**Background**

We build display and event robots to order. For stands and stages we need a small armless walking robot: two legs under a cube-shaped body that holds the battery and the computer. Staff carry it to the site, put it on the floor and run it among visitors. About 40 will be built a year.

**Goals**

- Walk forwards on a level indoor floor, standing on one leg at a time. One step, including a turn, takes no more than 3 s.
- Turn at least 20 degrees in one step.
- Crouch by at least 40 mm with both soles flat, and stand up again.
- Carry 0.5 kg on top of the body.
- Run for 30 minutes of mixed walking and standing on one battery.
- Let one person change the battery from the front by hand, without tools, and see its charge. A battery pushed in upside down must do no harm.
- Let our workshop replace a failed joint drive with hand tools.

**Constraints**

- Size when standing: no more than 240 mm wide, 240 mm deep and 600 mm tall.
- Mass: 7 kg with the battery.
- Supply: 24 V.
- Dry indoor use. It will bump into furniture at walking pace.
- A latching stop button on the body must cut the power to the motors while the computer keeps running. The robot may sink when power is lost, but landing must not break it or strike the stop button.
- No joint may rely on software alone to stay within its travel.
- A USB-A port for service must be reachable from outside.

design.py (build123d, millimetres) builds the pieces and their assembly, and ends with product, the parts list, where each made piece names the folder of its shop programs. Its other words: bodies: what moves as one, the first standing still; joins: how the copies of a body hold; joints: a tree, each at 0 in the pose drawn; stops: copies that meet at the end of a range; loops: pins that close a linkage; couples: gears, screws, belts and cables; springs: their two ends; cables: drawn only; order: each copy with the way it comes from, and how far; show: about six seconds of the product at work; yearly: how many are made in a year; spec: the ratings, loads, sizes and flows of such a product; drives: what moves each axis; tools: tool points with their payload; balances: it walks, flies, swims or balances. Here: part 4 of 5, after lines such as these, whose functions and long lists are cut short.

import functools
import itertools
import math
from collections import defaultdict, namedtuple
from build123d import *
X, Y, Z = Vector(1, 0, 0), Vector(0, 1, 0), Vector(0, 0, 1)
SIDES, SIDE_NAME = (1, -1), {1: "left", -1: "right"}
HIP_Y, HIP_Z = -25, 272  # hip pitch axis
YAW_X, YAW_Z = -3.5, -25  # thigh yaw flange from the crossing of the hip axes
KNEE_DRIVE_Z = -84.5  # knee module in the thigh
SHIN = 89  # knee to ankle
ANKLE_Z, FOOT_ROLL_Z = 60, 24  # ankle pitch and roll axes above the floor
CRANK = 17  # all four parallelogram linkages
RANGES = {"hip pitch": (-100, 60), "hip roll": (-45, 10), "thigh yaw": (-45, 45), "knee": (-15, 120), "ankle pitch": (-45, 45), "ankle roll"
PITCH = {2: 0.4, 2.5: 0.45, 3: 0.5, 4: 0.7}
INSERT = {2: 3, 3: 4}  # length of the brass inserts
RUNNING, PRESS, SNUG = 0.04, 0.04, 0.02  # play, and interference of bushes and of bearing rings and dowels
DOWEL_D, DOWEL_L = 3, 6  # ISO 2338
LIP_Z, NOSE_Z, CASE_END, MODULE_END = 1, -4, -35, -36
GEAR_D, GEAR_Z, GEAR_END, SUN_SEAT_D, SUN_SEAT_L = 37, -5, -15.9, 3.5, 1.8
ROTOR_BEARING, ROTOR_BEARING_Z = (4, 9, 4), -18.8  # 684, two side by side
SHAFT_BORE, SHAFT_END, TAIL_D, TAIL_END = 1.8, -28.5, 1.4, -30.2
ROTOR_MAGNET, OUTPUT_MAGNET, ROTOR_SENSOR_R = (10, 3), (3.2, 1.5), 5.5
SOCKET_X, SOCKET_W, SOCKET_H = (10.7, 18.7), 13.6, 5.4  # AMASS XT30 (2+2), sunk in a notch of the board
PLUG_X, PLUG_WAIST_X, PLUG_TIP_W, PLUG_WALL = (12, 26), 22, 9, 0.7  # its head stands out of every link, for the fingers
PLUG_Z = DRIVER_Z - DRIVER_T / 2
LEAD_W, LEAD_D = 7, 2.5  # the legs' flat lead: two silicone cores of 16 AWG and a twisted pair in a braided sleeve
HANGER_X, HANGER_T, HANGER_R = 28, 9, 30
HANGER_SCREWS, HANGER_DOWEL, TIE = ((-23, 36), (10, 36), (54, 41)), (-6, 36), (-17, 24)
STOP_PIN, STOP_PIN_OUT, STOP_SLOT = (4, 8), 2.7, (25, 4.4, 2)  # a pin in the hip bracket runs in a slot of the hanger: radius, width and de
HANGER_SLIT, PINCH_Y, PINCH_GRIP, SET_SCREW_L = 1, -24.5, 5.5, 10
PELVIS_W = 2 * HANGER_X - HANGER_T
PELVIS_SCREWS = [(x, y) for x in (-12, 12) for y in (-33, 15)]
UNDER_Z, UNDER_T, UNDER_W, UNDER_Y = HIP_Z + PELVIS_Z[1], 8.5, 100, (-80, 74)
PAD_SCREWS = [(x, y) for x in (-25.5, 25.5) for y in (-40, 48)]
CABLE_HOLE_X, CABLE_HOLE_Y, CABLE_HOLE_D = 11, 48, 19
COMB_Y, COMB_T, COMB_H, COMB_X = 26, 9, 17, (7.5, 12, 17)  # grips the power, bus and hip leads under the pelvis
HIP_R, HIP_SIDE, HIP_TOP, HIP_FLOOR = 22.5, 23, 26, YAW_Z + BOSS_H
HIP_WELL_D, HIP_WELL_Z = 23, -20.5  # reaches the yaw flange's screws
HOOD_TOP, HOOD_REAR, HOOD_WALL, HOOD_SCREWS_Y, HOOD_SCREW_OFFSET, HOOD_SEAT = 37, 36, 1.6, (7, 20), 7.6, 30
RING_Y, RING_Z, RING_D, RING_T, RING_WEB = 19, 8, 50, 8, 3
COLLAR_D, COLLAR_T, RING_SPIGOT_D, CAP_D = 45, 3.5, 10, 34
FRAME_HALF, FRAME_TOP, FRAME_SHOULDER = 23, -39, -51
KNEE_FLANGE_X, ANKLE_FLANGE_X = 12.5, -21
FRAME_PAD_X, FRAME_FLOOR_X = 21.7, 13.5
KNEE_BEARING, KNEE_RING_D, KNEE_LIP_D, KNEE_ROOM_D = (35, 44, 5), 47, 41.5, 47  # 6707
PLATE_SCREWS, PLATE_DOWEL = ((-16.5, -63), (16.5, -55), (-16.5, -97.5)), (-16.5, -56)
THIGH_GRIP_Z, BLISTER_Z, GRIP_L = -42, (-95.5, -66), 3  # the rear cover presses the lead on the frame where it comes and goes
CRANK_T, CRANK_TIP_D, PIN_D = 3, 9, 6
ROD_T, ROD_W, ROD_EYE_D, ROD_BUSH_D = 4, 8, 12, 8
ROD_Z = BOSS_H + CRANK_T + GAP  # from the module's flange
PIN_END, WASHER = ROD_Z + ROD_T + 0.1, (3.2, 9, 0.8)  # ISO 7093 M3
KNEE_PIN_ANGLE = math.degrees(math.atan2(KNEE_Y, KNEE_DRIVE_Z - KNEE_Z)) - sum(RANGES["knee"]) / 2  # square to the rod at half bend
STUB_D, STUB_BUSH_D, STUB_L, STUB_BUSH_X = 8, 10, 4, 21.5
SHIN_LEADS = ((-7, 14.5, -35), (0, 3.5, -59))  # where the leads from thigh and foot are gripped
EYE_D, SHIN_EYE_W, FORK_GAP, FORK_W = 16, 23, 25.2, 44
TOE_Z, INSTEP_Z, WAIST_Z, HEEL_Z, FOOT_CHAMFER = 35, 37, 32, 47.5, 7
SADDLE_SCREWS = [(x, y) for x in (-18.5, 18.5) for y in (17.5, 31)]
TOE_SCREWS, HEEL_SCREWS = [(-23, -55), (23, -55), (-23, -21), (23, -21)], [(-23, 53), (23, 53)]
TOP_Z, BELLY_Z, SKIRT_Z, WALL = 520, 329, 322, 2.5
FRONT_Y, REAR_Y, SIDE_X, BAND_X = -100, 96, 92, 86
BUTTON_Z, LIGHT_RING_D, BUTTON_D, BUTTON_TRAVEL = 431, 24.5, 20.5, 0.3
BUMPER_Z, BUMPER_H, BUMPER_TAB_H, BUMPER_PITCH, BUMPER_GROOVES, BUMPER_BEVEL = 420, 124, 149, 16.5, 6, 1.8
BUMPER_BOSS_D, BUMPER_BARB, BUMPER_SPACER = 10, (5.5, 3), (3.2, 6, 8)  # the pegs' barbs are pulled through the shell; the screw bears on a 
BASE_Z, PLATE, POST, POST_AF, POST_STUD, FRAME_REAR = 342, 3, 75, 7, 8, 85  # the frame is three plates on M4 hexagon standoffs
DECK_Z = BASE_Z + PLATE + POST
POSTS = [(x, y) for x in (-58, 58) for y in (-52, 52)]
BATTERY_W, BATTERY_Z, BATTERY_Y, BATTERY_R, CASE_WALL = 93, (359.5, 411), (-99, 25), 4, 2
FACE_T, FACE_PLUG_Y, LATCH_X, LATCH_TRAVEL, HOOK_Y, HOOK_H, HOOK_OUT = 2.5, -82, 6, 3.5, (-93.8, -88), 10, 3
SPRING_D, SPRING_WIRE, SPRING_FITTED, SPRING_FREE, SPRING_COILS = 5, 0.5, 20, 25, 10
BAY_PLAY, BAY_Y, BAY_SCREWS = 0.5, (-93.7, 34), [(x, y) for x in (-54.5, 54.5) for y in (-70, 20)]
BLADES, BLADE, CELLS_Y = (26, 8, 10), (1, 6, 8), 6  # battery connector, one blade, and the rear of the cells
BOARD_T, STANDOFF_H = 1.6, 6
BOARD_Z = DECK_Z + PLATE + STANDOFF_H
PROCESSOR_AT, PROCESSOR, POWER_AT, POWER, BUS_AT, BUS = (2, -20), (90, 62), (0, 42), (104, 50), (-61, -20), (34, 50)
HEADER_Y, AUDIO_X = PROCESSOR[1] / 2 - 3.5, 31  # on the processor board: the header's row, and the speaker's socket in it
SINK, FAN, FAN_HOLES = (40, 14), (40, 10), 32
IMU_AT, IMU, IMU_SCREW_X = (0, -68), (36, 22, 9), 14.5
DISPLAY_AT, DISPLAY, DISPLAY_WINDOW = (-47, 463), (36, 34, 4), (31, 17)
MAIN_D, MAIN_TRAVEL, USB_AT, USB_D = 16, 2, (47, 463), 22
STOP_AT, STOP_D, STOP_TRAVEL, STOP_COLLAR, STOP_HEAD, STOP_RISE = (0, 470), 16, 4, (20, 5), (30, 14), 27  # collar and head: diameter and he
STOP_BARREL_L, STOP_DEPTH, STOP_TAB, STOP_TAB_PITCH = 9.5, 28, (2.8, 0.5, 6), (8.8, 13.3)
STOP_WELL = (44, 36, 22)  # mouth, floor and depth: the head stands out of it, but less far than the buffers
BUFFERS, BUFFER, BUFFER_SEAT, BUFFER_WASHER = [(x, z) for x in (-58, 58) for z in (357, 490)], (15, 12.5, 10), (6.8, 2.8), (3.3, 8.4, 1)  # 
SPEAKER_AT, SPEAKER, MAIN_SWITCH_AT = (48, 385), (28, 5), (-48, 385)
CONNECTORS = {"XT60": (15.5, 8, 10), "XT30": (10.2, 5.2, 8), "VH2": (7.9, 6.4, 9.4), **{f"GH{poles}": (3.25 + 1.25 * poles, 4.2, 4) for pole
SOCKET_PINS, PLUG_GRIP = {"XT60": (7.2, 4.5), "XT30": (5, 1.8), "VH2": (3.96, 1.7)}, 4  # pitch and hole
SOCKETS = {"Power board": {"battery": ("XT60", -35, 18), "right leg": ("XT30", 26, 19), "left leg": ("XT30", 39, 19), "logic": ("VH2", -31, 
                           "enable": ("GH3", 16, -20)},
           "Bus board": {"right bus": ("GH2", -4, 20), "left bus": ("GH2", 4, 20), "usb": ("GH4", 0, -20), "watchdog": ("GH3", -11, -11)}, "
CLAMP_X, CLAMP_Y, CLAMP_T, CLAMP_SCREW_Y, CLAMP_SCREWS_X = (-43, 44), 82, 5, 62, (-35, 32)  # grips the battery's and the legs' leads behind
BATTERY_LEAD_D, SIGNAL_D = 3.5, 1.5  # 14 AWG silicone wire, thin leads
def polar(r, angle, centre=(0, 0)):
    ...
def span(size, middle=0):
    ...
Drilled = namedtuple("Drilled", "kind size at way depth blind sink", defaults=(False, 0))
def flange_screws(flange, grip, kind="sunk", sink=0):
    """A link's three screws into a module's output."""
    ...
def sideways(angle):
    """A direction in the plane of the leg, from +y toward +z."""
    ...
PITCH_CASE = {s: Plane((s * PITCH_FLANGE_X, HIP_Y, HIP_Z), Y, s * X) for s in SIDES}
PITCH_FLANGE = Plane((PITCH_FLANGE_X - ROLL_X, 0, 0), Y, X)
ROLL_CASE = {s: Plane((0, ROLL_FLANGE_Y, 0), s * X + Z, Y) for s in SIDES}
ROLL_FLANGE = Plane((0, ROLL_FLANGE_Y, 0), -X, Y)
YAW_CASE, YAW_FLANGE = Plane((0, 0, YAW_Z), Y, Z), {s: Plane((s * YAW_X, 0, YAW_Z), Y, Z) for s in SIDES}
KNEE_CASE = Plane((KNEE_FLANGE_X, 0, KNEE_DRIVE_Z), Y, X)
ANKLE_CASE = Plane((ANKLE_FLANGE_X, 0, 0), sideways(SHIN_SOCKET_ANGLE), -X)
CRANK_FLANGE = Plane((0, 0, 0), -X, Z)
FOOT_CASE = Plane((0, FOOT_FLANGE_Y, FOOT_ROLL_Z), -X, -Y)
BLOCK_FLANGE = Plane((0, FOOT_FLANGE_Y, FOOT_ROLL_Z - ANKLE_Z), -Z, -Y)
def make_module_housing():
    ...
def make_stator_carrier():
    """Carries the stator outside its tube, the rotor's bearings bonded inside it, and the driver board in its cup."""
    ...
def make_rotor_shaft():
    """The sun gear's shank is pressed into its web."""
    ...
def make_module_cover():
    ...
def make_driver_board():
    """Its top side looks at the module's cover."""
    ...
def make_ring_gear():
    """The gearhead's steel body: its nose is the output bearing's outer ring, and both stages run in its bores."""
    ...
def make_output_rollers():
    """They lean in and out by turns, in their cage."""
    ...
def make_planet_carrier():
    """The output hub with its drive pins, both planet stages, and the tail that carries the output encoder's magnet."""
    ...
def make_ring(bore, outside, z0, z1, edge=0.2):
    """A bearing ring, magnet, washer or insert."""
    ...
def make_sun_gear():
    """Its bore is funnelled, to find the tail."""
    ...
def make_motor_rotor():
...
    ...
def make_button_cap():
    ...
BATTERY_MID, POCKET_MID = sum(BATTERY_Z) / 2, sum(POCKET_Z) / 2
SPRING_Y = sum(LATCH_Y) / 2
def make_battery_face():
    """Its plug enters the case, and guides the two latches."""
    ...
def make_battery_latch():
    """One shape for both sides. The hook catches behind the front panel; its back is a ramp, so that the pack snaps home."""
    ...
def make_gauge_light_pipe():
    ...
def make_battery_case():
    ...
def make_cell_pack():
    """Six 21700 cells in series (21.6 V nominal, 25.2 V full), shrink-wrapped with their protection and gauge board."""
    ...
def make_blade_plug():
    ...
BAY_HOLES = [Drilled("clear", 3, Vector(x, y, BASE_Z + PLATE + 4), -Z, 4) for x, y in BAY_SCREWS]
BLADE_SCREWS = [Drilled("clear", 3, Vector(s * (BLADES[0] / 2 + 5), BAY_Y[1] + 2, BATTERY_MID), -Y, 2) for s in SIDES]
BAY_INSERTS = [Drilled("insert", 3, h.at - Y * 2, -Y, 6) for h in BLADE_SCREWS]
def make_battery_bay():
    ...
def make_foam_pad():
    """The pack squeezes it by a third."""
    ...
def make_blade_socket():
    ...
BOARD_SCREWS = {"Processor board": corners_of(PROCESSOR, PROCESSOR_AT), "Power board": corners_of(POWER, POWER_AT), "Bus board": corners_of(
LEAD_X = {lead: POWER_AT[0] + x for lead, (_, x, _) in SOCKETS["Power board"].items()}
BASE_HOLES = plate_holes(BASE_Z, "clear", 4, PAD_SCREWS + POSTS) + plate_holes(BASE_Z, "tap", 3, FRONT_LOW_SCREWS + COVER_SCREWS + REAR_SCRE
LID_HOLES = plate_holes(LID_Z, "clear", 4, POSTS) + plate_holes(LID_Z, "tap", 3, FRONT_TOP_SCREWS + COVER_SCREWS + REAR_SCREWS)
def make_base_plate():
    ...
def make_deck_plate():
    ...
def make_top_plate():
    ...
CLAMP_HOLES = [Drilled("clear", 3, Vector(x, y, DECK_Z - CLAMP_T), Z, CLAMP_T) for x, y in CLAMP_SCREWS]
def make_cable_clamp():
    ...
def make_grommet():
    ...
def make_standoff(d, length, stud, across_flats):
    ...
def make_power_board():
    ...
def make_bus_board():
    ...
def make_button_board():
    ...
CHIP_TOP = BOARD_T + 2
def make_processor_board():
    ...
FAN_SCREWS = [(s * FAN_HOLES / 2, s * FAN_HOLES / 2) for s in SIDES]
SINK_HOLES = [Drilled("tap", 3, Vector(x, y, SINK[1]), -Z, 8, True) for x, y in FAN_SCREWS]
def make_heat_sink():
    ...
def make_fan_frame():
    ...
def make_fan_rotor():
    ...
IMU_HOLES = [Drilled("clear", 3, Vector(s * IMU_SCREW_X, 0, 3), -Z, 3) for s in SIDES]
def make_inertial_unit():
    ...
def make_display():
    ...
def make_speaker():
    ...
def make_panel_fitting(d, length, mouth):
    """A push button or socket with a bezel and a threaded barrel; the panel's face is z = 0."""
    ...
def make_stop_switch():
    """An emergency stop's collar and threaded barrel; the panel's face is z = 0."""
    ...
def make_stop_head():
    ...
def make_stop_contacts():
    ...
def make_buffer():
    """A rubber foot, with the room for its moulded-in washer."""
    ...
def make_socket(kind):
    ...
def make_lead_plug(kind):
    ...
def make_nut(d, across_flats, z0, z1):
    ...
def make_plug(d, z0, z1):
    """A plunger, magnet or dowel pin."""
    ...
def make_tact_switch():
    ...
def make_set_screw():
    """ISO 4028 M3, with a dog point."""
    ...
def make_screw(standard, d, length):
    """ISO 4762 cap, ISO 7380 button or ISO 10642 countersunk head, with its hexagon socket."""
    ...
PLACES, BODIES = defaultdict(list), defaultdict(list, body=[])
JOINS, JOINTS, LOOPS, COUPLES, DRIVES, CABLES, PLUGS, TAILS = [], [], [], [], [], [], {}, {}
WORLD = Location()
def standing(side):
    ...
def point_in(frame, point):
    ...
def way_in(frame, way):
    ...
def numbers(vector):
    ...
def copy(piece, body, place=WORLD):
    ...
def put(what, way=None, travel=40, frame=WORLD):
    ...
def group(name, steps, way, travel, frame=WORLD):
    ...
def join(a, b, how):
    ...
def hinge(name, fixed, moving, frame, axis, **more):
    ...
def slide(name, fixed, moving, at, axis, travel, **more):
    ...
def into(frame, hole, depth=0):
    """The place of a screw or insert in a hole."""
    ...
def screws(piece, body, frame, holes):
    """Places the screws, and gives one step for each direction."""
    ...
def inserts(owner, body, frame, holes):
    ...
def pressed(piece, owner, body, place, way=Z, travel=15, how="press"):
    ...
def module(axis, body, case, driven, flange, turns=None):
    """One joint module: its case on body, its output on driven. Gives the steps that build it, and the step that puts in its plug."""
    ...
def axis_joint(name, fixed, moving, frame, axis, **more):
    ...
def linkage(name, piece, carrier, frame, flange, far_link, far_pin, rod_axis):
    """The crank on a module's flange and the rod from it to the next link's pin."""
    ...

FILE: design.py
def build_leg(side):
    leg, n = LEGS[side], SIDE_NAME[side] + " "
    bracket, hip, thigh, shin, ankle, foot = (n + link for link in ("hip bracket", "hip", "thigh", "shin", "ankle", "foot"))
    chain = ["body", bracket, hip, thigh, shin, ankle, foot]
    frames = [leg.bracket, leg.hip, leg.thigh, leg.shin, leg.block, leg.foot * Pos(0, 0, FOOT_ROLL_Z)]
    for k, (axis, way) in enumerate(zip(RANGES, (X, side * Y, side * Z, X, X, side * Y))):
        axis_joint(n + axis, chain[k], chain[k + 1], frames[k], way, range=[round(end - leg.angles[axis], 1) for end in RANGES[axis]])
    bracket_place = leg.bracket * Rot(0, 90 - 90 * side, 0)
    knee_flange = leg.thigh * Plane(KNEE_CASE.origin, sideways(KNEE_PIN_ANGLE + leg.angles["knee"]), X).location
    ankle_flange = leg.shin * Plane(ANKLE_CASE.origin, sideways(leg.angles["ankle pitch"]), -X).location
    knee_crank, knee_rod = linkage(n + "knee", "Knee rod", thigh, leg.thigh, knee_flange, shin, point_in(leg.shin, (KNEE_FLANGE_X + ROD_Z, *polar(CRANK, KNEE_PIN_ANGLE))), 1)
    ankle_crank, ankle_rod = linkage(n + "ankle", "Ankle rod", shin, leg.shin, ankle_flange, ankle, point_in(leg.block, (ANKLE_FLANGE_X - ROD_Z - ROD_T, CRANK, 0)), -1)
    pitch_module, pitch_plug = module(n + "hip pitch", "body", PITCH_CASE[side].location, bracket, bracket_place * PITCH_FLANGE.location)
    roll_module, roll_plug = module(n + "hip roll", hip, leg.hip * ROLL_CASE[side].location, bracket, bracket_place * ROLL_FLANGE.location)
    yaw_module, yaw_plug = module(n + "thigh yaw", thigh, leg.thigh * YAW_CASE.location, hip, leg.hip * YAW_FLANGE[side].location)
    knee_module, knee_plug = module(n + "knee", thigh, leg.thigh * KNEE_CASE.location, n + "knee crank", knee_flange * CRANK_FLANGE.location, n + "knee crank")
    ankle_module, ankle_plug = module(n + "ankle pitch", shin, leg.shin * ANKLE_CASE.location, n + "ankle crank", ankle_flange * CRANK_FLANGE.location, n + "ankle crank")
    nose_place = leg.shin * ANKLE_CASE.location * Pos(0, 0, NOSE_Z)
    knee_rings = [copy("Knee bearing outer ring", thigh, nose_place), copy("Knee bearing inner ring", shin, nose_place)]
    join(knee_rings[1], ankle_module[1]["put"][0], "press")
    foot_module, foot_plug = module(n + "ankle roll", foot, leg.foot * FOOT_CASE.location, ankle, leg.block * BLOCK_FLANGE.location)

    # Foot
    plate, toe, heel, sole = (copy(p, foot, leg.foot) for p in ("Foot plate", "Toe cover", "Heel cover", "Sole"))
    join(sole, plate, "glue")
    post_holes = [[Drilled("insert", 3, Vector(x, y, FOOT_DECK), Z, 0) for x, y in points] for points in (TOE_SCREWS, HEEL_SCREWS)]
    fork, rod_pin_place = copy("Ankle block", ankle, leg.block), leg.block * Plane((FORK_W / 2, CRANK, 0), Y, X).location
    foot_steps = [put(copy("Heel saddle", foot, leg.foot)), *group(n + "ankle roll module", foot_module, Y, 45, leg.foot), *screws("Countersunk screw M3x8", foot, leg.foot, SADDLE_ROW), foot_plug,
                  *group(n + "fork", [put(fork), pressed("Rod pin", fork, ankle, rod_pin_place, Z, 55)[1]], -Y, 35, leg.block), *screws("Cap screw M3x10", ankle, leg.block, BLOCK_SCREWS),
                  put(plate, -Z, 15), *screws("Countersunk screw M3x8", foot, leg.foot, FOOT_PLATE_HOLES[:len(SADDLE_SCREWS)]),
                  *group(n + "toe", [put(toe), *inserts(toe, foot, leg.foot, post_holes[0])], Z, 80), *group(n + "heel", [put(heel), *inserts(heel, foot, leg.foot, post_holes[1])], Y, 70, leg.foot),
                  *screws("Countersunk screw M3x8", foot, leg.foot, FOOT_PLATE_HOLES[len(SADDLE_SCREWS):]), put(sole, -Z, 10)]

    # Shin
    bone = copy("Shin", shin, leg.shin)
    bushes = [pressed("Ankle bush", bone, shin, leg.shin * Plane((s * SHIN_EYE_W / 2, 0, -SHIN), Y, s * X).location)[1] for s in SIDES]
    shin_steps = [put(bone), *bushes, *group(n + "ankle pitch module", ankle_module, -X, 45, leg.shin), *screws("Countersunk screw M3x8", shin, leg.shin, SHIN_ROW), ankle_plug, put(knee_rings, -X, 15, leg.shin),
                  pressed("Lead keeper", bone, shin, leg.shin, Y, 20, "glue")[1], put(copy("Knee lever", shin, leg.shin), X, 10, leg.shin), *screws("Countersunk screw M2x8", shin, leg.shin, LEVER_SCREWS)]

    # Thigh and knee
    frame, knee_plate = copy("Thigh frame", thigh, leg.thigh), copy("Knee plate", thigh, leg.thigh)
    join(knee_rings[0], frame, "press")
    knee_bush = pressed("Knee bush", knee_plate, thigh, leg.thigh * Plane((STUB_BUSH_X, *KNEE_AT), Y, X).location, -Z)[1]
    dowel = pressed("Dowel pin", frame, thigh, leg.thigh * Plane((FRAME_PAD_X + 2 - DOWEL_L, *PLATE_DOWEL), Y, X).location)[1]
    steps = [put(frame), dowel, *group(n + "yaw module", yaw_module, Z, 45, leg.thigh), *group(n + "knee module", knee_module, -X, 45, leg.thigh),
             *screws("Countersunk screw M3x8", thigh, leg.thigh, THIGH_YAW_ROW + THIGH_KNEE_ROW), yaw_plug, knee_plug, *knee_crank, *group(n + "lower leg", shin_steps, X, 60, leg.thigh), *knee_rod,
             *group(n + "knee plate", [put(knee_plate), knee_bush], X, 15, leg.thigh), *screws("Countersunk screw M3x8", thigh, leg.thigh, KNEE_PLATE_SCREWS), *ankle_crank]

    # Ankle
    pin_place, cap_place = (leg.block * Plane((s * FORK_W / 2, 0, 0), Y, s * X).location for s in SIDES)
    steps += [*group(n + "shoe", foot_steps, -Z, 40, leg.shin), put(copy("Ankle pin", ankle, pin_place), Z, 50, pin_place), put(copy("Ankle cap", ankle, cap_place), Z, 10, cap_place),
              *screws("Countersunk screw M3x8", ankle, cap_place, [ANKLE_CAP_HOLE]), *ankle_rod]
    for body, tip in ((n + "ankle crank", ankle_flange * Pos(CRANK, 0, PIN_END)), (ankle, into(rod_pin_place, ROD_PIN_HOLE))):
        steps += [put(copy("Large washer M3", body, tip), Z, 10, tip), put(copy("Button screw M3x6", body, tip * Pos(0, 0, WASHER[2])), Z, 15, tip)]
    steps += [{"put": [copy("Crank guard", shin, leg.shin)], "path": [numbers(way_in(leg.shin, way)) for way in (X * -12, Y * -60)]}, *screws("Cap screw M3x10", shin, leg.shin, [GUARD_HOLE])]
    steps += [put(copy("Thigh front cover", thigh, leg.thigh), -Y, 20, leg.thigh), *screws("Cap screw M2x6", thigh, leg.thigh, THIGH_FRONT_HOLES),
              put(copy("Thigh rear cover", thigh, leg.thigh), Y, 60, leg.thigh), *screws("Countersunk screw M2x5", thigh, leg.thigh, THIGH_SIDE_HOLES[:-1]),
              *screws("Countersunk screw M2x4", thigh, leg.thigh, THIGH_SIDE_HOLES[-1:])]

    # Hip
    ring_place = leg.hip * Plane((side * HIP_SIDE, RING_Y, RING_Z), Y, side * X).location
    ring, seal = copy("Hip ring", hip, ring_place), copy("Cap seal", hip, ring_place * Pos(0, 0, CAP_SEAL_Z))
    join(seal, ring, "press")
    yaw_screws = flange_screws(YAW_FLANGE[side], HIP_WELL_Z - YAW_Z)
    steps += [put(copy("Hip housing " + SIDE_NAME[side], hip, leg.hip), Z, 20, leg.hip), *screws("Countersunk screw M3x8", hip, leg.hip, yaw_screws),
              *group(n + "hip roll module", roll_module, Y, 45, leg.hip), *screws("Countersunk screw M3x8", hip, leg.hip, mirrored(HIP_ROW[:1], side)), *screws("Cap screw M3x8", hip, leg.hip, HIP_ROW[1:]), roll_plug,
              put(copy("Well cap", hip, leg.hip * Rot(0, 0, 90 - 90 * side)), Z, 20, leg.hip), put(copy("Hip hood " + SIDE_NAME[side], hip, leg.hip), Z, 30, leg.hip), *screws("Cap screw M2x12", hip, leg.hip, mirrored(HOOD_HOLES, side)),
              put(copy("Hip collar", hip, ring_place), Z, 10, ring_place), put(ring, Z, 10, ring_place), put(copy("Button screw M3x10", hip, ring_place * Pos(0, 0, COLLAR_T + RING_WEB)), Z, 15, ring_place),
              *group(n + "hip cap", [put(copy("Hip cap", hip, ring_place)), put(seal, -Z, 8, ring_place)], Z, 15, ring_place)]
    angle = copy("Hip bracket", bracket, bracket_place)
    stop_pin = pressed("Stop pin", angle, bracket, into(bracket_place, STOP_PIN_HOLE, STOP_PIN_HOLE.depth))[1]
    fitting = [*group(bracket, [put(angle), stop_pin], side * X, 15), *screws("Countersunk screw M3x10", bracket, bracket_place, BRACKET_PITCH_SCREWS),
               {"group": n + "leg", "steps": steps}, {"put": [f"@{n}leg"], "path": [numbers(way_in(leg.hip, Y * -4)), numbers(X * side * 80)]}, *screws("Countersunk screw M3x12", bracket, bracket_place, BRACKET_ROLL_SCREWS)]
    return pitch_module, pitch_plug, fitting


def build_pelvis(legs):
    axis = Pos(0, HIP_Y, HIP_Z)
    part, tie, sleeve = copy("Pelvis block", "body", axis), copy("Tie rod", "body", axis * Plane((-PELVIS_W / 2, *TIE), Y, X).location), copy("Pelvis sleeve", "body", axis * Plane((0, 0, 0), Y, X).location)
    steps = [put(part)]
    for side in SIDES:
        place = axis * Pos(side * HANGER_X, 0, 0)
        join(plate := copy("Hanger", "body", place), legs[side][0][0]["put"][0], "clamp")
        dog = copy("Set screw M3x10", "body", into(place, DOG_HOLE, HANGER_R - GEAR_D / 2 - SET_SCREW_L))
        hanger = [put(plate), *group(SIDE_NAME[side] + " hip pitch module", legs[side][0], side * X, 45), put(dog, -Z, 15), *screws("Stainless cap screw M3x12", "body", place, PINCH_HOLES[:1])]
        steps += [pressed("Dowel pin", part, "body", axis * Plane((side * (PELVIS_W - DOWEL_L) / 2, *HANGER_DOWEL), Y, side * X).location)[1], *group(SIDE_NAME[side] + " hanger", hanger, side * X, 40)]
        steps += [put(tie, -X, 30)] * (side > 0) + screws("Stainless countersunk screw M3x16", "body", place, HANGER_FACES[side]) + [put(sleeve, -X, 60)] * (side > 0)
    steps += [*[legs[side][1] for side in SIDES], put(copy("Lead comb", "body"), Y, 40), *screws("Cap screw M3x10", "body", WORLD, [COMB_HOLE])]
    return steps + [put(copy("Underbody plate", "body"), Z, 20), *screws("Cap screw M4x12", "body", WORLD, UNDER_HOLES[:len(PELVIS_SCREWS)])]


def top_seats(points, z):
    return [Drilled("clear", 0, Vector(x, y, z), -Z, 0) for x, y in points]


def connect(board, name, place):
    """Sockets soldered to a board, and the plugs of their leads."""
    steps = []
    for lead, (kind, x, y) in SOCKETS[board].items():
        socket, step = pressed(kind + " socket", name, "body", at := place * Pos(x, y, 0), how="solder")
        steps += [step, pressed(kind + " plug", socket, "body", at)[1]]  # held by its sprung contacts or its latch
        TAILS[lead] = at * Pos(0, 0, CONNECTORS[kind][2] + PLUG_GRIP)
    return steps


def build_frame():
    pan, bay = copy("Floor pan", "body"), copy("Battery bay", "body")
    base = [put(copy("Base plate", "body")), put([copy("Grommet", "body", Pos(s * CABLE_HOLE_X, CABLE_HOLE_Y, BASE_Z)) for s in SIDES], Z, 10),
            put([copy("Frame standoff", "body", Pos(x, y, BASE_Z + PLATE)) for x, y in POSTS], Z, 20), put([copy("Nut M4", "body", Pos(x, y, BASE_Z) * Rot(180, 0, 0)) for x, y in POSTS], -Z, 10)]
    steps = [*group("floor", [put(pan), *inserts(pan, "body", WORLD, panel_inserts(-1))], Z, 30), *group("base", base, Z, 30), *screws("Button screw M4x10", "body", WORLD, BASE_HOLES[:len(PAD_SCREWS)]),
             *screws("Cap screw M3x10", "body", WORLD, FLOOR_PAN_HOLES), put(copy("Inertial unit", "body", imu := Pos(*IMU_AT, BASE_Z + PLATE)), Z, 20), *screws("Button screw M3x6", "body", imu, IMU_HOLES),
             *group("bay", [put(bay), *inserts(bay, "body", WORLD, BAY_INSERTS), pressed("Foam pad", bay, "body", WORLD, -Y, 130, "glue")[1],
                            put(copy("Blade socket", "body"), Y, 25), *screws("Button screw M3x6", "body", WORLD, BLADE_SCREWS)], Z, 80),
             *screws("Cap screw M3x8", "body", WORLD, BAY_HOLES),
             *group("deck", [put(copy("Deck plate", "body")), put(copy("Cable clamp", "body"), -Z, 10), *screws("Cap screw M3x8", "body", WORLD, CLAMP_HOLES)], Z, 20),
             put([copy("Board standoff", "body", Pos(x, y, DECK_Z + PLATE)) for points in BOARD_SCREWS.values() for x, y in points], Z, 15),
             put([copy("Frame standoff", "body", Pos(x, y, DECK_Z + PLATE)) for x, y in POSTS], Z, 20)]
    boards = [copy(piece, "body", Pos(*at, BOARD_Z)) for piece, at in zip(BOARD_SCREWS, (PROCESSOR_AT, POWER_AT, BUS_AT))]
    steps.append(put(boards[0], Z, 90))
    for piece, board in list(zip(BOARD_SCREWS, boards))[1:]:
        steps += group(piece, [put(board), *connect(piece, board, PLACES[piece][0] * Pos(0, 0, BOARD_T))], Z, 90)
    steps += [*screws("Cap screw M2.5x5", "body", WORLD, top_seats(sum(BOARD_SCREWS.values(), []), BOARD_Z + BOARD_T))]
    fan = Pos(*PROCESSOR_AT, BOARD_Z + CHIP_TOP + SINK[1])
    hinge("fan", "body", "fan", fan, Z)
    return steps + [pressed("Heat sink", boards[0], "body", fan * Pos(0, 0, -SINK[1]), how="glue")[1], put([copy("Fan frame", "body", fan), copy("Fan rotor", "fan", fan)], Z, 20),
                    *screws("Button screw M3x16", "body", fan, top_seats(FAN_SCREWS, FAN[1])), put(copy("Top plate", "body"), Z, 20), *screws("Button screw M4x10", "body", WORLD, LID_HOLES[:len(POSTS)])]


def build_shells():
    front, fascia, lid, rear = (copy(p, "body") for p in ("Front shell", "Front panel", "Top cover", "Rear shell"))
    button = BUTTON_PLANE.location
    board, switch, plunger = copy("Button board", "body", button * Pos(0, 0, -BOARD_T)), copy("Tact switch", "body", button), copy("Tact switch plunger", "button", button)
    join(switch, board, "solder")
    slide("button", "body", "button", button.position, Y, BUTTON_TRAVEL)
    board_steps = [put(board), put([switch, plunger], Z, 15, button), pressed("Button cap", plunger, "button", button, how="glue")[1],
                   *connect("Button board", board, button * Pos(0, 0, -BOARD_T) * Rot(0, 180, 0))]
    fascia_steps = [put(fascia), *inserts(fascia, "body", WORLD, BUTTON_INSERTS), put(copy("Light ring", "body", button), Y, 20), *group("button", board_steps, Y, 20),
                    *screws("Cap screw M2x6", "body", Pos(0, BOARD_T, 0), BUTTON_INSERTS)]
    front_steps = [put(front), *inserts(front, "body", WORLD, FASCIA_INSERTS + BUMPER_INSERTS), *group("fascia", fascia_steps, Y, 60), *screws("Button screw M3x6", "body", WORLD, FASCIA_HOLES)]
    for side in SIDES:
        place = Pos(0, 0, BUMPER_Z) * Rot(0, 90 - 90 * side, 0)
        seat_place = into(place, BUMPER_HOLE)
        front_steps += [pressed("Bumper", front, "body", place, X, 20, "snap")[1], put(copy("Spacer M3x8", "body", into(place, BUMPER_HOLE, BUMPER_HOLE.depth)), side * X, 15),
                        put(copy("Large washer M3", "body", seat_place), side * X, 15), put(copy("Cap screw M3x16", "body", seat_place * Pos(0, 0, WASHER[2])), side * X, 25)]

    def at_rear(x, z, y=REAR_Y):
        return Plane((x, y, z), -X, Y).location

    usb, inner = at_rear(*USB_AT), REAR_Y - WALL
    rear_steps = [put(rear), pressed("Status display", rear, "body", at_rear(*DISPLAY_AT, inner), -Z, how="glue")[1], pressed("Speaker", rear, "body", at_rear(*SPEAKER_AT, inner), -Z, how="glue")[1],
                  put(copy("USB port", "body", usb), Y, 35), put(copy("USB port nut", "body", usb * Pos(0, 0, -WALL)), -Y, 35)]
    main, stop = at_rear(*MAIN_SWITCH_AT), at_rear(*STOP_AT, REAR_Y - STOP_WELL[2])
    for name, place, travel, nut in (("Main", main, MAIN_TRAVEL, "Switch nut"), ("Stop", stop, STOP_TRAVEL, "Stop switch nut")):
        slide(knob := name.lower() + " button", "body", knob, place.position, -Y, travel)
        rear_steps += [put([copy(name + " switch", "body", place), copy(name + " switch plunger", knob, place)], Y, 40), put(copy(nut, "body", place * Pos(0, 0, -WALL)), -Y, 35)]
    rear_steps += [put(copy("Stop switch contacts", "body", stop), -Y, 15), *inserts(rear, "body", WORLD, BUFFER_INSERTS)]
    for hole in BUFFER_INSERTS:
        rear_steps += [put([copy(p, "body", into(WORLD, hole)) for p in ("Buffer", "Buffer washer")], Y, 15), put(copy("Cap screw M3x8", "body", into(WORLD, hole, -BUFFER_SEAT[1])), Y, 20)]
    steps = [*group("front", front_steps, -Y, 70), *screws("Cap screw M3x16", "body", WORLD, FRONT_SHELL_HOLES[:2]), *screws("Cap screw M3x10", "body", WORLD, FRONT_SHELL_HOLES[2:]),
             *group("rear", rear_steps, Y, 60), *screws("Cap screw M3x12", "body", WORLD, REAR_SHELL_HOLES[:2]), *screws("Cap screw M3x10", "body", WORLD, REAR_SHELL_HOLES[2:]),
             *group("lid", [put(lid), *inserts(lid, "body", WORLD, panel_inserts(1))], Z, 50), *screws("Cap screw M3x16", "body", WORLD, TOP_COVER_HOLES)]
    for side in SIDES:
        place = Pos(side * PANEL_X, *PANEL_AT) * Rot(0, 90 - 90 * side, 0)
        steps += [put(copy("Side panel", "body", place), side * X, 15), *screws("Stainless countersunk screw M2x5", "body", place, PANEL_HOLES)]
    return steps


def build_battery():
    face, case = copy("Battery face", "battery"), copy("Battery case", "battery")
    join(face, case, "glue")
    latches = [copy("Battery latch", SIDE_NAME[s] + " latch", Pos(0, 0, POCKET_MID) * Rot(0, 90 - 90 * s, 0)) for s in SIDES]
    slide("battery", "body", "battery", Vector(0, BATTERY_Y[0], BATTERY_MID), -Y, 125, comes_out=True, after={SIDE_NAME[s] + " latch": LATCH_TRAVEL for s in SIDES})
    for s in SIDES:
        slide(SIDE_NAME[s] + " latch", "battery", SIDE_NAME[s] + " latch", Vector(s * LATCH_X, SPRING_Y, POCKET_MID), -s * X, LATCH_TRAVEL)
    spring = copy("Latch spring", "battery", Plane((-SPRING_FITTED / 2, SPRING_Y, POCKET_MID), Y, X).location)
    face_steps = [put(face), pressed("Gauge light pipe", face, "battery", WORLD, Y, 25, "glue")[1], put(spring, X, 60), put(latches[0], X, 50), put(latches[1], -X, 50)]
    inside = [pressed(piece, case, "battery", WORLD, -Y, 130, "glue")[1] for piece in ("Blade plug", "Cell pack")]
    return group("battery", [put(case), *inside, *group("battery face", face_steps, -Y, 25)], -Y, 135)


LEGS = {side: standing(side) for side in SIDES}
LEG_STEPS = {side: build_leg(side) for side in SIDES}
ORDER = [*build_pelvis(LEG_STEPS), *build_frame(), *build_battery(), *build_shells(), *LEG_STEPS[1][2], *LEG_STEPS[-1][2]]


# ---------------------------------------------------------------- Leads

def via(point, way, body="body", frame=WORLD):
    return [body, numbers(point_in(frame, point)), numbers(way_in(frame, Vector(way).normalized()))]


def cable(d, colour, *through):
    CABLES.append({"d": d, "finish": colour + " rubber", "through": list(through)})


def backward(*through):
    return [[body, at, [-v for v in way]] for body, at, way in reversed(through)]


def leaving(axis, aside, ahead, way=X):
    """A lead where it leaves the tip of a module's plug; the chain comes in and goes on, one flat on the other."""
    return via((PLUG_X[1], aside, PLUG_Z + ahead), way, *PLUGS[axis])


def tail(lead, aside=0):
    return via((aside, 0, 0), Z, frame=TAILS[lead])


def over(lead, x, y, aside=0):
    """Up from a plug on a board, and over in a half turn until it heads down at x, y."""
    start = point_in(TAILS[lead], (aside, 0, 0))
    way = Vector(x - start.X, y - start.Y, 0)
    return [tail(lead, aside), via(start + way / 2 + Z * way.length / 2, way), via(start + way, -Z)]


def leg_leads(side):
    leg, n, s = LEGS[side], SIDE_NAME[side] + " ", side

    def hip(point, way):
        return via(point, way, n + "hip", leg.hip)

    def thigh(point, way):
        return via(point, way, n + "thigh", leg.thigh)

    def shin(point, way):
        return via(point, way, n + "shin", leg.shin)

    def down(x, comb_x):
        return [via((s * x, CABLE_HOLE_Y, BASE_Z + 6), -Z), via((s * x, CABLE_HOLE_Y, UNDER_Z - 6), -Z), *backward(*combed(comb_x))]

    def combed(x):
        return [via((s * x, y, COMB_LEAD_Z), Y) for y in span(COMB_T + 1, COMB_Y)]

    def foot(point, way):
        return via(point, way, n + "foot", leg.foot)

    def under_hood(r):
        return [hip((s * r / math.sqrt(2), y, r / math.sqrt(2)), Y) for y in (HOOD_SCREWS_Y[0] + 2, HOOD_REAR - 2)]

    def gripped(link, at, way):
        return [link(Vector(at) + way * k, way) for k in (-2, 2)]

    back, under, upper, stacked = FRAME_HALF + LEAD_D / 2, HIP_R + LEAD_D / 2, HIP_R + 1.5 * LEAD_D, LEAD_D / 2 + 0.05
    flank = SOCKET_W / 2 - (SOCKET_W - PLUG_TIP_W) / 2 * (back - PLUG_WAIST_X) / (PLUG_X[1] - PLUG_WAIST_X)
    cable(LEAD_D, "black", *over(n + "leg", LEAD_X[n + "leg"], CLAMP_Y), via((LEAD_X[n + "leg"], CLAMP_Y, DECK_Z - 10), -Z), via((12 + 8 * s, 62, 376), (s / 2 - 1, -1, -1.5)), *down(CABLE_HOLE_X - 2, COMB_X[0]), *backward(leaving(n + "hip pitch", 0, -stacked)))
    cable(SIGNAL_D, "blue", *bus_lead(side), *down(CABLE_HOLE_X + 2, COMB_X[1]), *backward(leaving(n + "hip pitch", 3.2 * s, 0)))
    cable(LEAD_D, "black", leaving(n + "hip pitch", -1.5 * s, stacked), *combed(COMB_X[2]), via((s * 22, 46, 286), (s * 0.6, 0.7, -0.6)), hip((s * -14, 85 - 3 * s, 4), (s, 0, 0)),
          *backward(leaving(n + "hip roll", 0, 2, Z + X * 0.7), *under_hood(upper), hip((s * 14, 60, 17), (-s * 0.5, 1, -0.3))))
    cable(LEAD_D, "black", via((under, 0, PLUG_Z + SOCKET_H / 2), Z, *PLUGS[n + "hip roll"]), *under_hood(under), hip((s * 15, 50, 6), (-s * 0.2, 0.6, -1)), hip((s * 6, 54, -20), (-s * 0.4, -0.3, -1)),
          thigh((0, 36, -32), (0, -1, 0)), thigh((0, back, THIGH_GRIP_Z), -Z), thigh((0, back, YAW_PLUG_Z + SOCKET_H / 2), -Z))
    cable(LEAD_D, "black", thigh((-1.5, back, YAW_PLUG_Z - SOCKET_H / 2), (-0.3, 0, -1)), thigh((KNEE_PLUG_X + 0.6, back, KNEE_DRIVE_Z + flank), (-0.3, 0, -1)))
    cable(LEAD_D, "black", thigh((KNEE_PLUG_X, back, KNEE_DRIVE_Z - flank), -Z), thigh((KNEE_PLUG_X, back, BLISTER_Z[0]), -Z), thigh((KNEE_PLUG_X, 33, -104), (0, 1, -0.3)), thigh((KNEE_PLUG_X, 57 + 9 * s, -124), (0, 0.1, -1)),
          shin((-19, 25, -31), (0.1, -1, -0.5)), *gripped(shin, SHIN_LEADS[0], X), shin((1, *SHIN_LEADS[0][1:]), X), *backward(leaving(n + "ankle pitch", 0, stacked)))
    cable(LEAD_D, "black", leaving(n + "ankle pitch", 0, -stacked), shin((9, 15.5, -40), (-0.6, -0.1, -1)), *gripped(shin, SHIN_LEADS[1], -Z), shin((-1, 12, -69.5), (-0.2, 1, 0)),
          foot((-18, 41 - 3 * s, 84), (-0.5, 1, -0.3)), foot((-26, 50, 66), (0, -0.2, -1)), foot((*HEEL_SLOT_AT, HEEL_Z), -Z), foot((*HEEL_SLOT_AT, FOOT_ROLL_Z + flank), -Z))


def bus_lead(s):
    x, z = BUS_AT[0] - 11 + 2 * s, 368 + 2 * s
    return [*over(SIDE_NAME[s] + " bus", x, 18), via((x, 18, DECK_Z - 10), -Z), via((-56, 41, z + 4), (1, 0.4, -0.5)), via((s * 13 - 14, 44, z - 2), (1, 0.2, -0.3))]

def body_leads():
    blades, poles, (px, py) = BAY_Y[1] + BLADES[1], SOCKET_PINS["XT60"][0] / 2, PROCESSOR_AT
    header, usb = BOARD_Z + BOARD_T + 8.5, px + PROCESSOR[0] / 2

    def pin(x):
        return via((px + x, py + HEADER_Y, header), Z)

    def port(y, z):
        return via((usb, py + y, BOARD_Z + z), X)

    for s, colour in zip(SIDES, ("red", "black")):
        x, y = LEAD_X["battery"] + s * poles, CLAMP_Y
        cable(BATTERY_LEAD_D, colour, *over("battery", x, y, s * poles), via((x, y, DECK_Z - 8), -Z), via((s * poles - 17, 64, BATTERY_MID), (0.6, -1, 0)), via((s * BLADES[0] / 4, blades, BATTERY_MID), -Y))
        cable(BATTERY_LEAD_D, colour, *[via((s * BLADES[0] / 4, end, BATTERY_MID), Y, "battery") for end in (CELLS_Y, BATTERY_Y[1] - 12)])
    for s in SIDES:
        cable(SIGNAL_D, "red", tail("main", s), via((-34, 32, 460 + s), (-1, 0.3, 0)), via((-72 - s, 38, 432), -Z), via((-67 - s, 38, 398), (0.4, 0, -1)), via((-51, 44, 386 - s), (0.7, 1, 0)),
              via((MAIN_SWITCH_AT[0], REAR_Y - 24, MAIN_SWITCH_AT[1] - 3 * s), Y))
        for k in SIDES:  # one pair for each of the stop button's contacts
            tab = (STOP_AT[0] + s * STOP_TAB_PITCH[0] / 2, REAR_Y - STOP_WELL[2] - STOP_DEPTH - STOP_TAB[2], STOP_AT[1] + k * STOP_TAB_PITCH[1] / 2)
            cable(SIGNAL_D, "red" if s < 0 else "yellow", tail("stop", s * (2.2 + 0.8 * k)), via(tab, Y))
    cable(LEAD_D, "red", tail("logic"), via((-25.5, 15, 455), (1, -1.4, 0)), *backward(pin(-22)))
    cable(SIGNAL_D, "yellow", tail("enable"), via((-10, 15, 464), (-1, -0.2, 0)), via((-56, -18, 460), (-1, -0.9, -0.4)), *backward(tail("watchdog")))
    cable(LEAD_D, "grey", port(10, 13), via((usb + 14, py + 2, BOARD_Z + 24), (0, -1, 1)), via((usb - 8, py - 26, BOARD_Z + 32), (-1, -0.4, 0)), via((BUS_AT[0] + 16, py - 24, BOARD_Z + 28), (-1, 0.2, -0.2)),
          *backward(tail("usb")))
    cable(LEAD_D, "grey", port(10, 5), via((usb + 24, py + 30, BOARD_Z + 14), (0, 1, 0.4)), via((USB_AT[0] + 6, 34, USB_AT[1] - 4), (-0.7, 1, 0.3)), via((USB_AT[0], REAR_Y - 20, USB_AT[1]), Y))
    cable(LEAD_D, "grey", port(-10, 5), via((74, py - 10, DECK_Z - 6), -Z), via((68, -62, 375), (0, -0.5, -1)), via((44, IMU_AT[1] + 8, 351), (-1, 0, 0)), via((IMU[1] / 2, IMU_AT[1] + 8, 351), -X))
    for x, colour in ((-1, "red"), (1.5, "black")):
        cable(SIGNAL_D, colour, pin(x - 6), via((px + x - 6, py + 28.5, 447), Z), via((px + x - 6, py + FAN[0] / 2, 455), -Y))
        cable(SIGNAL_D, colour, via((px + AUDIO_X + x, py + HEADER_Y, BOARD_Z + BOARD_T + CONNECTORS["GH2"][2]), Z), via((x + 34, 30, 462), (0.2, 1, 0)), via((x + 52, 76, 440), (0, 0.2, -1)), via((x + SPEAKER_AT[0], 76, 400), -Z),
              via((x + SPEAKER_AT[0], REAR_Y - WALL - SPEAKER[1], SPEAKER_AT[1]), Y))
    cable(LEAD_D, "grey", pin(2), via((-18, 28, DISPLAY_AT[1] + 6), (-1, 1, 0)), via((DISPLAY_AT[0], REAR_Y - WALL - DISPLAY[2], DISPLAY_AT[1]), Y))
    for s, colour in zip(SIDES, ("red", "black")):  # the button's contact and its lamps: two pairs
        cable(SIGNAL_D, colour, pin(s - 14), via((s - 22, -6, 470), (-0.3, -1, 0)), via((s - 16, -56, 456), (0.4, -1, -0.8)), via((s - 2, -66, 434), -Z), *backward(tail("panel", -s)))


for side in SIDES:
    leg_leads(side)
body_leads()


def copies(piece, shape):
    return [place * shape for place in PLACES[piece]]


if __name__ == "__main__":
    assembly = Compound(children=[
        *copies("Front shell", make_front_shell()),  # Front shell
        *copies("Top cover", make_top_cover()),  # Top cover
        *copies("Floor pan", make_floor_pan()),  # Floor pan
        *copies("Side panel", make_side_panel()),  # Side panel
        *copies("Rear shell", make_rear_shell()),  # Rear shell
        *copies("Bumper", make_bumper()),  # Bumper
        *copies("Front panel", make_front_panel()),  # Front panel
        *copies("Light ring", make_light_ring()),  # Light ring
        *copies("Button cap", make_button_cap()),  # Button cap
        *copies("Battery face", make_battery_face()),  # Battery face
        *copies("Battery latch", make_battery_latch()),  # Battery latch
        *copies("Battery case", make_battery_case()),  # Battery case
        *copies("Battery bay", make_battery_bay()),  # Battery bay
        *copies("Cable clamp", make_cable_clamp()),  # Cable clamp
        *copies("Gauge light pipe", make_gauge_light_pipe()),  # Gauge light pipe
        *copies("Latch spring", make_ring(SPRING_D - 2 * SPRING_WIRE, SPRING_D, 0, SPRING_FITTED, 0.05)),  # Latch spring
        *copies("Cell pack", make_cell_pack()),  # Cell pack
        *copies("Blade plug", make_blade_plug()),  # Blade plug
        *copies("Blade socket", make_blade_socket()),  # Blade socket
        *copies("Base plate", make_base_plate()),  # Base plate
        *copies("Deck plate", make_deck_plate()),  # Deck plate
        *copies("Top plate", make_top_plate()),  # Top plate
        *copies("Frame standoff", make_standoff(4, POST, POST_STUD, POST_AF)),  # Frame standoff
        *copies("Nut M4", make_nut(4, 7, 0, 3.2)),  # Nut M4
        *copies("Grommet", make_grommet()),  # Grommet
        *copies("Foam pad", make_foam_pad()),  # Foam pad
        *copies("Board standoff", make_standoff(2.5, STANDOFF_H, 6, 5)),  # Board standoff
        *copies("Power board", make_power_board()),  # Power board
        *copies("Bus board", make_bus_board()),  # Bus board
        *copies("Button board", make_button_board()),  # Button board
        *copies("XT60 socket", make_socket("XT60")),  # XT60 socket
        *copies("XT60 plug", make_lead_plug("XT60")),  # XT60 plug
        *copies("XT30 socket", make_socket("XT30")),  # XT30 socket
        *copies("XT30 plug", make_lead_plug("XT30")),  # XT30 plug
        *copies("VH2 socket", make_socket("VH2")),  # VH2 socket
        *copies("VH2 plug", make_lead_plug("VH2")),  # VH2 plug
        *copies("GH2 socket", make_socket("GH2")),  # GH2 socket
        *copies("GH2 plug", make_lead_plug("GH2")),  # GH2 plug
        *copies("GH3 socket", make_socket("GH3")),  # GH3 socket
        *copies("GH3 plug", make_lead_plug("GH3")),  # GH3 plug
        *copies("GH4 socket", make_socket("GH4")),  # GH4 socket
        *copies("GH4 plug", make_lead_plug("GH4")),  # GH4 plug
        *copies("GH5 socket", make_socket("GH5")),  # GH5 socket
        *copies("GH5 plug", make_lead_plug("GH5")),  # GH5 plug
        *copies("Processor board", make_processor_board()),  # Processor board
        *copies("Heat sink", make_heat_sink()),  # Heat sink
        *copies("Fan frame", make_fan_frame()),  # Fan frame
        *copies("Fan rotor", make_fan_rotor()),  # Fan rotor
        *copies("Inertial unit", make_inertial_unit()),  # Inertial unit
        *copies("Status display", make_display()),  # Status display
        *copies("Speaker", make_speaker()),  # Speaker
        *copies("Stop switch", make_stop_switch()),  # Stop switch
        *copies("Stop switch plunger", make_stop_head()),  # Stop switch plunger
        *copies("Stop switch nut", make_ring(STOP_D, STOP_COLLAR[0], -4, 0)),  # Stop switch nut
        *copies("Stop switch contacts", make_stop_contacts()),  # Stop switch contacts
        *copies("Buffer", make_buffer()),  # Buffer
        *copies("Buffer washer", make_ring(*BUFFER_WASHER[:2], BUFFER_SEAT[1] - BUFFER_WASHER[2], BUFFER_SEAT[1], 0.05)),  # Buffer washer
        *copies("Spacer M3x8", make_ring(*BUMPER_SPACER[:2], 0, BUMPER_SPACER[2])),  # Spacer M3x8
        *copies("Main switch", make_panel_fitting(MAIN_D, 24, MAIN_D - 4)),  # Main switch
        *copies("Main switch plunger", make_plug(MAIN_D - 4.1, MAIN_TRAVEL - 7.5, 2)),  # Main switch plunger
        *copies("Switch nut", make_nut(MAIN_D, MAIN_D + 3, -3, 0)),  # Switch nut
        *copies("USB port", make_panel_fitting(USB_D, 20, 0)),  # USB port
        *copies("USB port nut", make_nut(USB_D, USB_D + 3, -3, 0)),  # USB port nut
        *copies("Tact switch", make_tact_switch()),  # Tact switch
        *copies("Tact switch plunger", make_plug(SWITCH[2], 1.5 + BUTTON_TRAVEL, SWITCH[3])),  # Tact switch plunger
        *copies("Underbody plate", make_underbody_plate()),  # Underbody plate
        *copies("Pelvis block", make_pelvis_block()),  # Pelvis block
        *copies("Lead comb", make_lead_comb()),  # Lead comb
        *copies("Hanger", make_hanger()),  # Hanger
        *copies("Pelvis sleeve", make_pelvis_sleeve()),  # Pelvis sleeve
        *copies("Tie rod", make_tie_rod()),  # Tie rod
        *copies("Hip bracket", make_hip_bracket()),  # Hip bracket
        *copies("Hip housing left", make_hip_housing_left()),  # Hip housing left
        *copies("Hip housing right", make_hip_housing_right()),  # Hip housing right
        *copies("Hip hood left", make_hip_hood_left()),  # Hip hood left
        *copies("Hip hood right", make_hip_hood_right()),  # Hip hood right
        *copies("Well cap", make_well_cap()),  # Well cap
        *copies("Hip collar", make_hip_collar()),  # Hip collar
        *copies("Hip ring", make_hip_ring()),  # Hip ring
        *copies("Hip cap", make_hip_cap()),  # Hip cap
        *copies("Cap seal", make_cap_seal()),  # Cap seal
        *copies("Thigh frame", make_thigh_frame()),  # Thigh frame
        *copies("Knee plate", make_knee_plate()),  # Knee plate
        *copies("Knee bush", make_ring(STUB_D, STUB_BUSH_D + PRESS, 0, STUB_L)),  # Knee bush
        *copies("Knee lever", make_knee_lever()),  # Knee lever
        *copies("Thigh front cover", make_thigh_front_cover()),  # Thigh front cover
        *copies("Thigh rear cover", make_thigh_rear_cover()),  # Thigh rear cover
        *copies("Knee bearing outer ring", make_ring(KNEE_LIP_D - 0.5, KNEE_BEARING[1], 0, KNEE_BEARING[2])),  # Knee bearing outer ring
        *copies("Knee bearing inner ring", make_ring(KNEE_BEARING[0], KNEE_LIP_D - 0.8, 0, KNEE_BEARING[2])),  # Knee bearing inner ring
        *copies("Crank", make_crank()),  # Crank
        *copies("Knee rod", make_knee_rod()),  # Knee rod
        *copies("Ankle rod", make_ankle_rod()),  # Ankle rod
        *copies("Rod bush", make_ring(PIN_D, ROD_BUSH_D + PRESS, 0, ROD_T)),  # Rod bush
        *copies("Rod pin", make_rod_pin()),  # Rod pin
        *copies("Shin", make_shin()),  # Shin
        *copies("Crank guard", make_crank_guard()),  # Crank guard
        *copies("Lead keeper", make_lead_keeper()),  # Lead keeper
        *copies("Ankle bush", make_ankle_bush()),  # Ankle bush
        *copies("Ankle block", make_ankle_block()),  # Ankle block
        *copies("Ankle pin", make_ankle_pin()),  # Ankle pin
        *copies("Ankle cap", make_ankle_cap()),  # Ankle cap
        *copies("Heel saddle", make_heel_saddle()),  # Heel saddle
        *copies("Foot plate", make_foot_plate()),  # Foot plate
        *copies("Sole", make_sole()),  # Sole
        *copies("Toe cover", make_toe_cover()),  # Toe cover
        *copies("Heel cover", make_heel_cover()),  # Heel cover
        *copies("Module housing", make_module_housing()),  # Module housing
        *copies("Silver module housing", make_module_housing()),  # Silver module housing
        *copies("Stator carrier", make_stator_carrier()),  # Stator carrier
        *copies("Rotor shaft", make_rotor_shaft()),  # Rotor shaft
        *copies("Module cover", make_module_cover()),  # Module cover
        *copies("Driver board", make_driver_board()),  # Driver board
        *copies("Output bearing rollers", make_output_rollers()),  # Output bearing rollers
        *copies("Ring gear", make_ring_gear()),  # Ring gear
        *copies("Planet carrier", make_planet_carrier()),  # Planet carrier
        *copies("Sun gear", make_sun_gear()),  # Sun gear
        *copies("Motor stator", make_motor_stator()),  # Motor stator
        *copies("Motor rotor", make_motor_rotor()),  # Motor rotor
        *copies("Rotor bearing outer ring", make_ring(6, ROTOR_BEARING[1], 0, ROTOR_BEARING[2])),  # Rotor bearing outer ring
        *copies("Rotor bearing inner ring", make_ring(ROTOR_BEARING[0], 5.6, 0, ROTOR_BEARING[2])),  # Rotor bearing inner ring
        *copies("Rotor magnet", make_ring(ROTOR_BEARING[0] + 0.05, ROTOR_MAGNET[0], TAIL_END, TAIL_END + ROTOR_MAGNET[1])),  # Rotor magnet
        *copies("Output magnet", make_ring(TAIL_D + 0.04, OUTPUT_MAGNET[0], TAIL_END, TAIL_END + OUTPUT_MAGNET[1], 0.1)),  # Output magnet
        *copies("Module socket", make_module_socket()),  # Module socket
        *copies("Module plug", make_module_plug()),  # Module plug
        *copies("Dowel pin", make_plug(DOWEL_D, 0, DOWEL_L)),  # Dowel pin
        *copies("Stop pin", make_plug(STOP_PIN[0], 0, STOP_PIN[1])),  # Stop pin
        *copies("Large washer M3", make_ring(*WASHER[:2], 0, WASHER[2], 0.05)),  # Large washer M3
        *copies("Insert M2", make_ring(2, 3, -INSERT[2], 0, 0.05)),  # Insert M2
        *copies("Insert M3", make_ring(3, 4, -INSERT[3], 0, 0.05)),  # Insert M3
        *copies("Button screw M3x6", make_screw("ISO7380", 3, 6)),  # Button screw M3x6
        *copies("Button screw M3x10", make_screw("ISO7380", 3, 10)),  # Button screw M3x10
        *copies("Button screw M3x16", make_screw("ISO7380", 3, 16)),  # Button screw M3x16
        *copies("Button screw M4x10", make_screw("ISO7380", 4, 10)),  # Button screw M4x10
        *copies("Cap screw M2x6", make_screw("ISO4762", 2, 6)),  # Cap screw M2x6
        *copies("Cap screw M2x12", make_screw("ISO4762", 2, 12)),  # Cap screw M2x12
        *copies("Cap screw M2.5x5", make_screw("ISO4762", 2.5, 5)),  # Cap screw M2.5x5
        *copies("Cap screw M3x8", make_screw("ISO4762", 3, 8)),  # Cap screw M3x8
        *copies("Cap screw M3x10", make_screw("ISO4762", 3, 10)),  # Cap screw M3x10
        *copies("Cap screw M3x12", make_screw("ISO4762", 3, 12)),  # Cap screw M3x12
        *copies("Cap screw M3x16", make_screw("ISO4762", 3, 16)),  # Cap screw M3x16
        *copies("Cap screw M4x12", make_screw("ISO4762", 4, 12)),  # Cap screw M4x12
        *copies("Countersunk screw M2x4", make_screw("ISO10642", 2, 4)),  # Countersunk screw M2x4
        *copies("Countersunk screw M2x5", make_screw("ISO10642", 2, 5)),  # Countersunk screw M2x5
        *copies("Countersunk screw M2x8", make_screw("ISO10642", 2, 8)),  # Countersunk screw M2x8
        *copies("Countersunk screw M3x8", make_screw("ISO10642", 3, 8)),  # Countersunk screw M3x8
        *copies("Countersunk screw M3x10", make_screw("ISO10642", 3, 10)),  # Countersunk screw M3x10
        *copies("Countersunk screw M3x12", make_screw("ISO10642", 3, 12)),  # Countersunk screw M3x12
        *copies("Set screw M3x10", make_set_screw()),  # Set screw M3x10
        *copies("Stainless cap screw M3x12", make_screw("ISO4762", 3, 12)),  # Stainless cap screw M3x12
        *copies("Stainless countersunk screw M2x5", make_screw("ISO10642", 2, 5)),  # Stainless countersunk screw M2x5
        *copies("Stainless countersunk screw M3x16", make_screw("ISO10642", 3, 16)),  # Stainless countersunk screw M3x16
    ])


# ---------------------------------------------------------------- Product

AL_6061, AL_7075, STEEL, STAINLESS, BUSH_STRIP = "aluminium 6061-T6", "aluminium 7075-T6", "alloy steel 42CrMo4", "stainless steel 303", "steel strip with bronze and PTFE lining"
WHITE, BLACK, DARK, PALE, SILVER = "white paint", "#1c1c1c paint", "#1c1c1c anodised aluminium", "#e6e6e6 anodised aluminium", "anodised aluminium"
MOTOR_UNIT = "frameless outer-rotor brushless motor 36 x 8, 12 slots, 16 poles, 24 V, 0.13 N m at 2 A, 0.51 N m peak at 10 A, 2160 rpm"
# At 16 N m the teeth of either stage see 375 MPa at the root and 1460 MPa on the flank at most. The knee's rod would then carry 2.5 kN at the ends of its swing, 4 kN to the output bearing,
# so the knee's driver lowers its peak evenly from 16 N m, with the crank 45 degrees from square, to 8 N m at the ends.
GEAR_UNIT = "planetary reducer 37 x 17, two stages, 36:1, case-hardened, 4 N m, 16 N m peak, with crossed roller output bearing, 4.1 kN static"
KNEE_UNIT = "thin section ball bearing 6707 ZZ, 35 x 44 x 5"
STOP_UNIT, MAIN_UNIT = "emergency stop for a 16 mm hole with 30 mm mushroom, latching, released by twisting, two break contacts, 3 A", "panel push button 16 mm, latching, raised, one make contact, 3 A"
BUFFER_UNIT = "screw-on rubber bumper with steel washer, 15 across, 10 high, for M3"
FAN_UNIT, TACT_UNIT = "axial fan 40 x 40 x 10, 5 V 0.9 W, 11 m3/h", "tact switch for surface mounting, 6 square, 7 high, 3.5 N"


def made(folder, material, finish):
    return {"folder": folder, "material": material, "finish": finish}


def bought(what, material, finish, grams, **more):
    return {"bought": what, "material": material, "finish": finish, "grams": grams, **more}


def threads(holes):
    return [{"male": False, "d": h.size, "pitch": PITCH[h.size], "from": numbers(h.at), "to": numbers(h.at + h.way * h.depth)} for h in holes]


def barrel_thread(male, d, z0, z1, pitch=1):
    return {"male": male, "d": d, "pitch": pitch, "from": [0, 0, z0], "to": [0, 0, z1]}


def standoff_threads(d, length, stud):
    return [barrel_thread(True, d, 0, -stud, PITCH[d]), barrel_thread(False, d, length, length - min(length - 1.5, 3 * d), PITCH[d])]


def stance(left, right, toward=0):
    move = {}
    for side, (pitch, yaw, knee) in zip(SIDES, (left, right)):
        angles = (pitch, side * toward * (LEG_LEAN - BODY_LEAN), yaw, knee, -pitch - knee, -side * toward * LEG_LEAN)
        move |= {f"{SIDE_NAME[side]} {axis}": round(angle - LEGS[side].angles[axis], 1) for axis, angle in zip(RANGES, angles)}
    return move


LEG_LEAN, BODY_LEAN = 13, 6  # the centre of mass then stands 12 inside the bearing sole's edge
READY, BEARING, CROUCHED = (-24, 0, 41), (-33, 0, 62), (-46, 0, 88)
LIFTED, TURNED, AHEAD, BEHIND = (-58, 0, 100), (-58, -25, 100), (-31, 0, 32), (-7, 0, 34)

product = {
    "name": "Cube-head biped robot",
    "yearly": 40,
    "pieces": {
        "Front shell": made("front_shell", "resin", WHITE),
        "Top cover": made("top_cover", "resin", WHITE),
        "Floor pan": made("floor_pan", "resin", WHITE),
        "Side panel": made("side_panel", "resin", WHITE),
        "Rear shell": made("rear_shell", "resin", WHITE),
        "Bumper": made("bumper", "rubber NR", "black rubber"),
        "Front panel": made("front_panel", "resin", BLACK),
        "Light ring": made("light_ring", "resin", "white plastic"),
        "Button cap": made("button_cap", "resin", BLACK),
        "Battery face": made("battery_face", "ABS", BLACK),
        "Battery latch": made("battery_latch", "resin", BLACK),
        "Battery case": made("battery_case", "ABS", BLACK),
        "Battery bay": made("battery_bay", "resin", BLACK),
        "Cable clamp": made("cable_clamp", "resin", BLACK),
        "Gauge light pipe": made("gauge_light_pipe", "resin", "white plastic"),
        "Latch spring": made("latch_spring", "stainless steel 304", "stainless steel"),
        "Cell pack": bought("lithium-ion battery pack, six cells, 24 V 5 Ah, 20 A, 60 A peak, with protection board, thermistor and gauge lamps", "lithium-ion cells", "blue plastic", 560),
        "Blade plug": bought("battery blade plug, keyed, 2 x 40 A", "PA66 with gilt contacts", "black plastic", 7),
        "Blade socket": bought("battery blade socket, keyed, 2 x 40 A", "PA66 with gilt contacts", "black plastic", 8),
        "Base plate": made("base_plate", AL_6061, SILVER),
        "Deck plate": made("deck_plate", AL_6061, SILVER),
        "Top plate": made("top_plate", AL_6061, SILVER),
        "Frame standoff": bought("male-female hexagon standoff M4 x 75 + 8, 7 across flats, aluminium", "aluminium", "aluminium", 8.4, threads=standoff_threads(4, POST, POST_STUD)),
        "Nut M4": {"bought": "ISO4032 M4"},
        "Grommet": bought("quick-fit rubber grommet for a 16 mm hole, 16 x 12, 3 mm panel", "rubber", "black rubber", 1.4, flexible=True),
        "Foam pad": bought("self-adhesive foam pad 20 x 10 x 3", "EPDM foam", "black rubber", 0.1),
        "Board standoff": bought("male-female hexagon standoff M2.5 x 6 + 6, 5 across flats, brass", "brass", "brass", 1.15, threads=standoff_threads(2.5, STANDOFF_H, 6)),
        "Power board": made("power_board", "FR4", "green"),
        "Bus board": made("bus_board", "FR4", "green"),
        "Button board": made("button_board", "FR4", "green"),
        "XT60 socket": bought("XT60 power socket, keyed, 2 poles, 60 A", "PA66 with tinned contacts", "yellow plastic", 3.4),
        "XT60 plug": bought("XT60 power plug, keyed, 2 poles, 60 A", "PA66 with tinned contacts", "yellow plastic", 3.4),
        "XT30 socket": bought("XT30 power socket, keyed, 2 poles, 30 A peak", "PA66 with tinned contacts", "yellow plastic", 1),
        "XT30 plug": bought("XT30 power plug, keyed, 2 poles, 30 A peak", "PA66 with tinned contacts", "yellow plastic", 1),
        "VH2 socket": bought("JST VH socket, keyed, 2 poles, 10 A", "PA66 with tinned contacts", "white plastic", 0.5),
        "VH2 plug": bought("JST VH plug, keyed, 2 poles, 10 A", "PA66 with tinned contacts", "white plastic", 0.5),
        **{f"GH{poles} {half}": bought(f"JST GH {half}, keyed, {poles} poles, 1 A", "PA66 with tinned contacts", "white plastic", 0.04 * poles) for poles in (2, 3, 4, 5) for half in ("socket", "plug")},
        "Processor board": bought("single-board computer with carrier, 8 cores 2.4 GHz, 16 GB, 128 GB, wireless, amplifier for an 8 ohm speaker, 5 V 10 W", "FR4", "green", 62),
        "Heat sink": bought("heat sink 40 x 40 x 14 with thermal tape", "aluminium", "#1c1c1c anodised aluminium", 38, threads=threads(SINK_HOLES)),
        "Fan frame": bought(FAN_UNIT, "PBT, glass-filled", "black plastic", 9.9),
        "Fan rotor": bought(FAN_UNIT, "PBT, glass-filled", "dark grey plastic", 6.8),
        "Inertial unit": bought("inertial measurement unit, 0.15 degree, 2000 deg/s, USB, 5 V 0.3 W", "aluminium", "#a02020 anodised aluminium", 14),
        "Status display": bought("OLED display module 1.3 inch, I2C, 3.3 V 0.1 W", "glass on FR4", "black glass", 7),
        "Speaker": bought("speaker capsule with Mylar cone, 28 across, 8 ohm 0.5 W", "steel", "black plastic", 6),
        "Stop switch": bought(STOP_UNIT, "PA66", "yellow plastic", 3, threads=[barrel_thread(True, STOP_D, -0.5, -STOP_BARREL_L)]),
        "Stop switch plunger": bought(STOP_UNIT, "PA66", "#c0281e plastic", 9),
        "Stop switch nut": bought(STOP_UNIT, "PA66", "black plastic", 0.5, threads=[barrel_thread(False, STOP_D, 0, -4)]),
        "Stop switch contacts": bought(STOP_UNIT, "PA66 with silver contacts", "black plastic", 9),
        "Buffer": bought(BUFFER_UNIT, "rubber", "black rubber", 1.4),
        "Buffer washer": bought(BUFFER_UNIT, "mild steel", "zinc steel", 0.35),
        "Spacer M3x8": bought("aluminium round spacer M3 x 8, plain, outside 6", "aluminium", "aluminium", 0.44),
        "Main switch": bought(MAIN_UNIT, "stainless steel", "stainless steel", 12, threads=[barrel_thread(True, MAIN_D, -0.5, -14)]),
        "Main switch plunger": bought(MAIN_UNIT, "PA66", "black plastic", 2),
        "Switch nut": bought("panel nut M16 x 1", "brass", "nickel", 3, threads=[barrel_thread(False, MAIN_D, 0, -3)]),
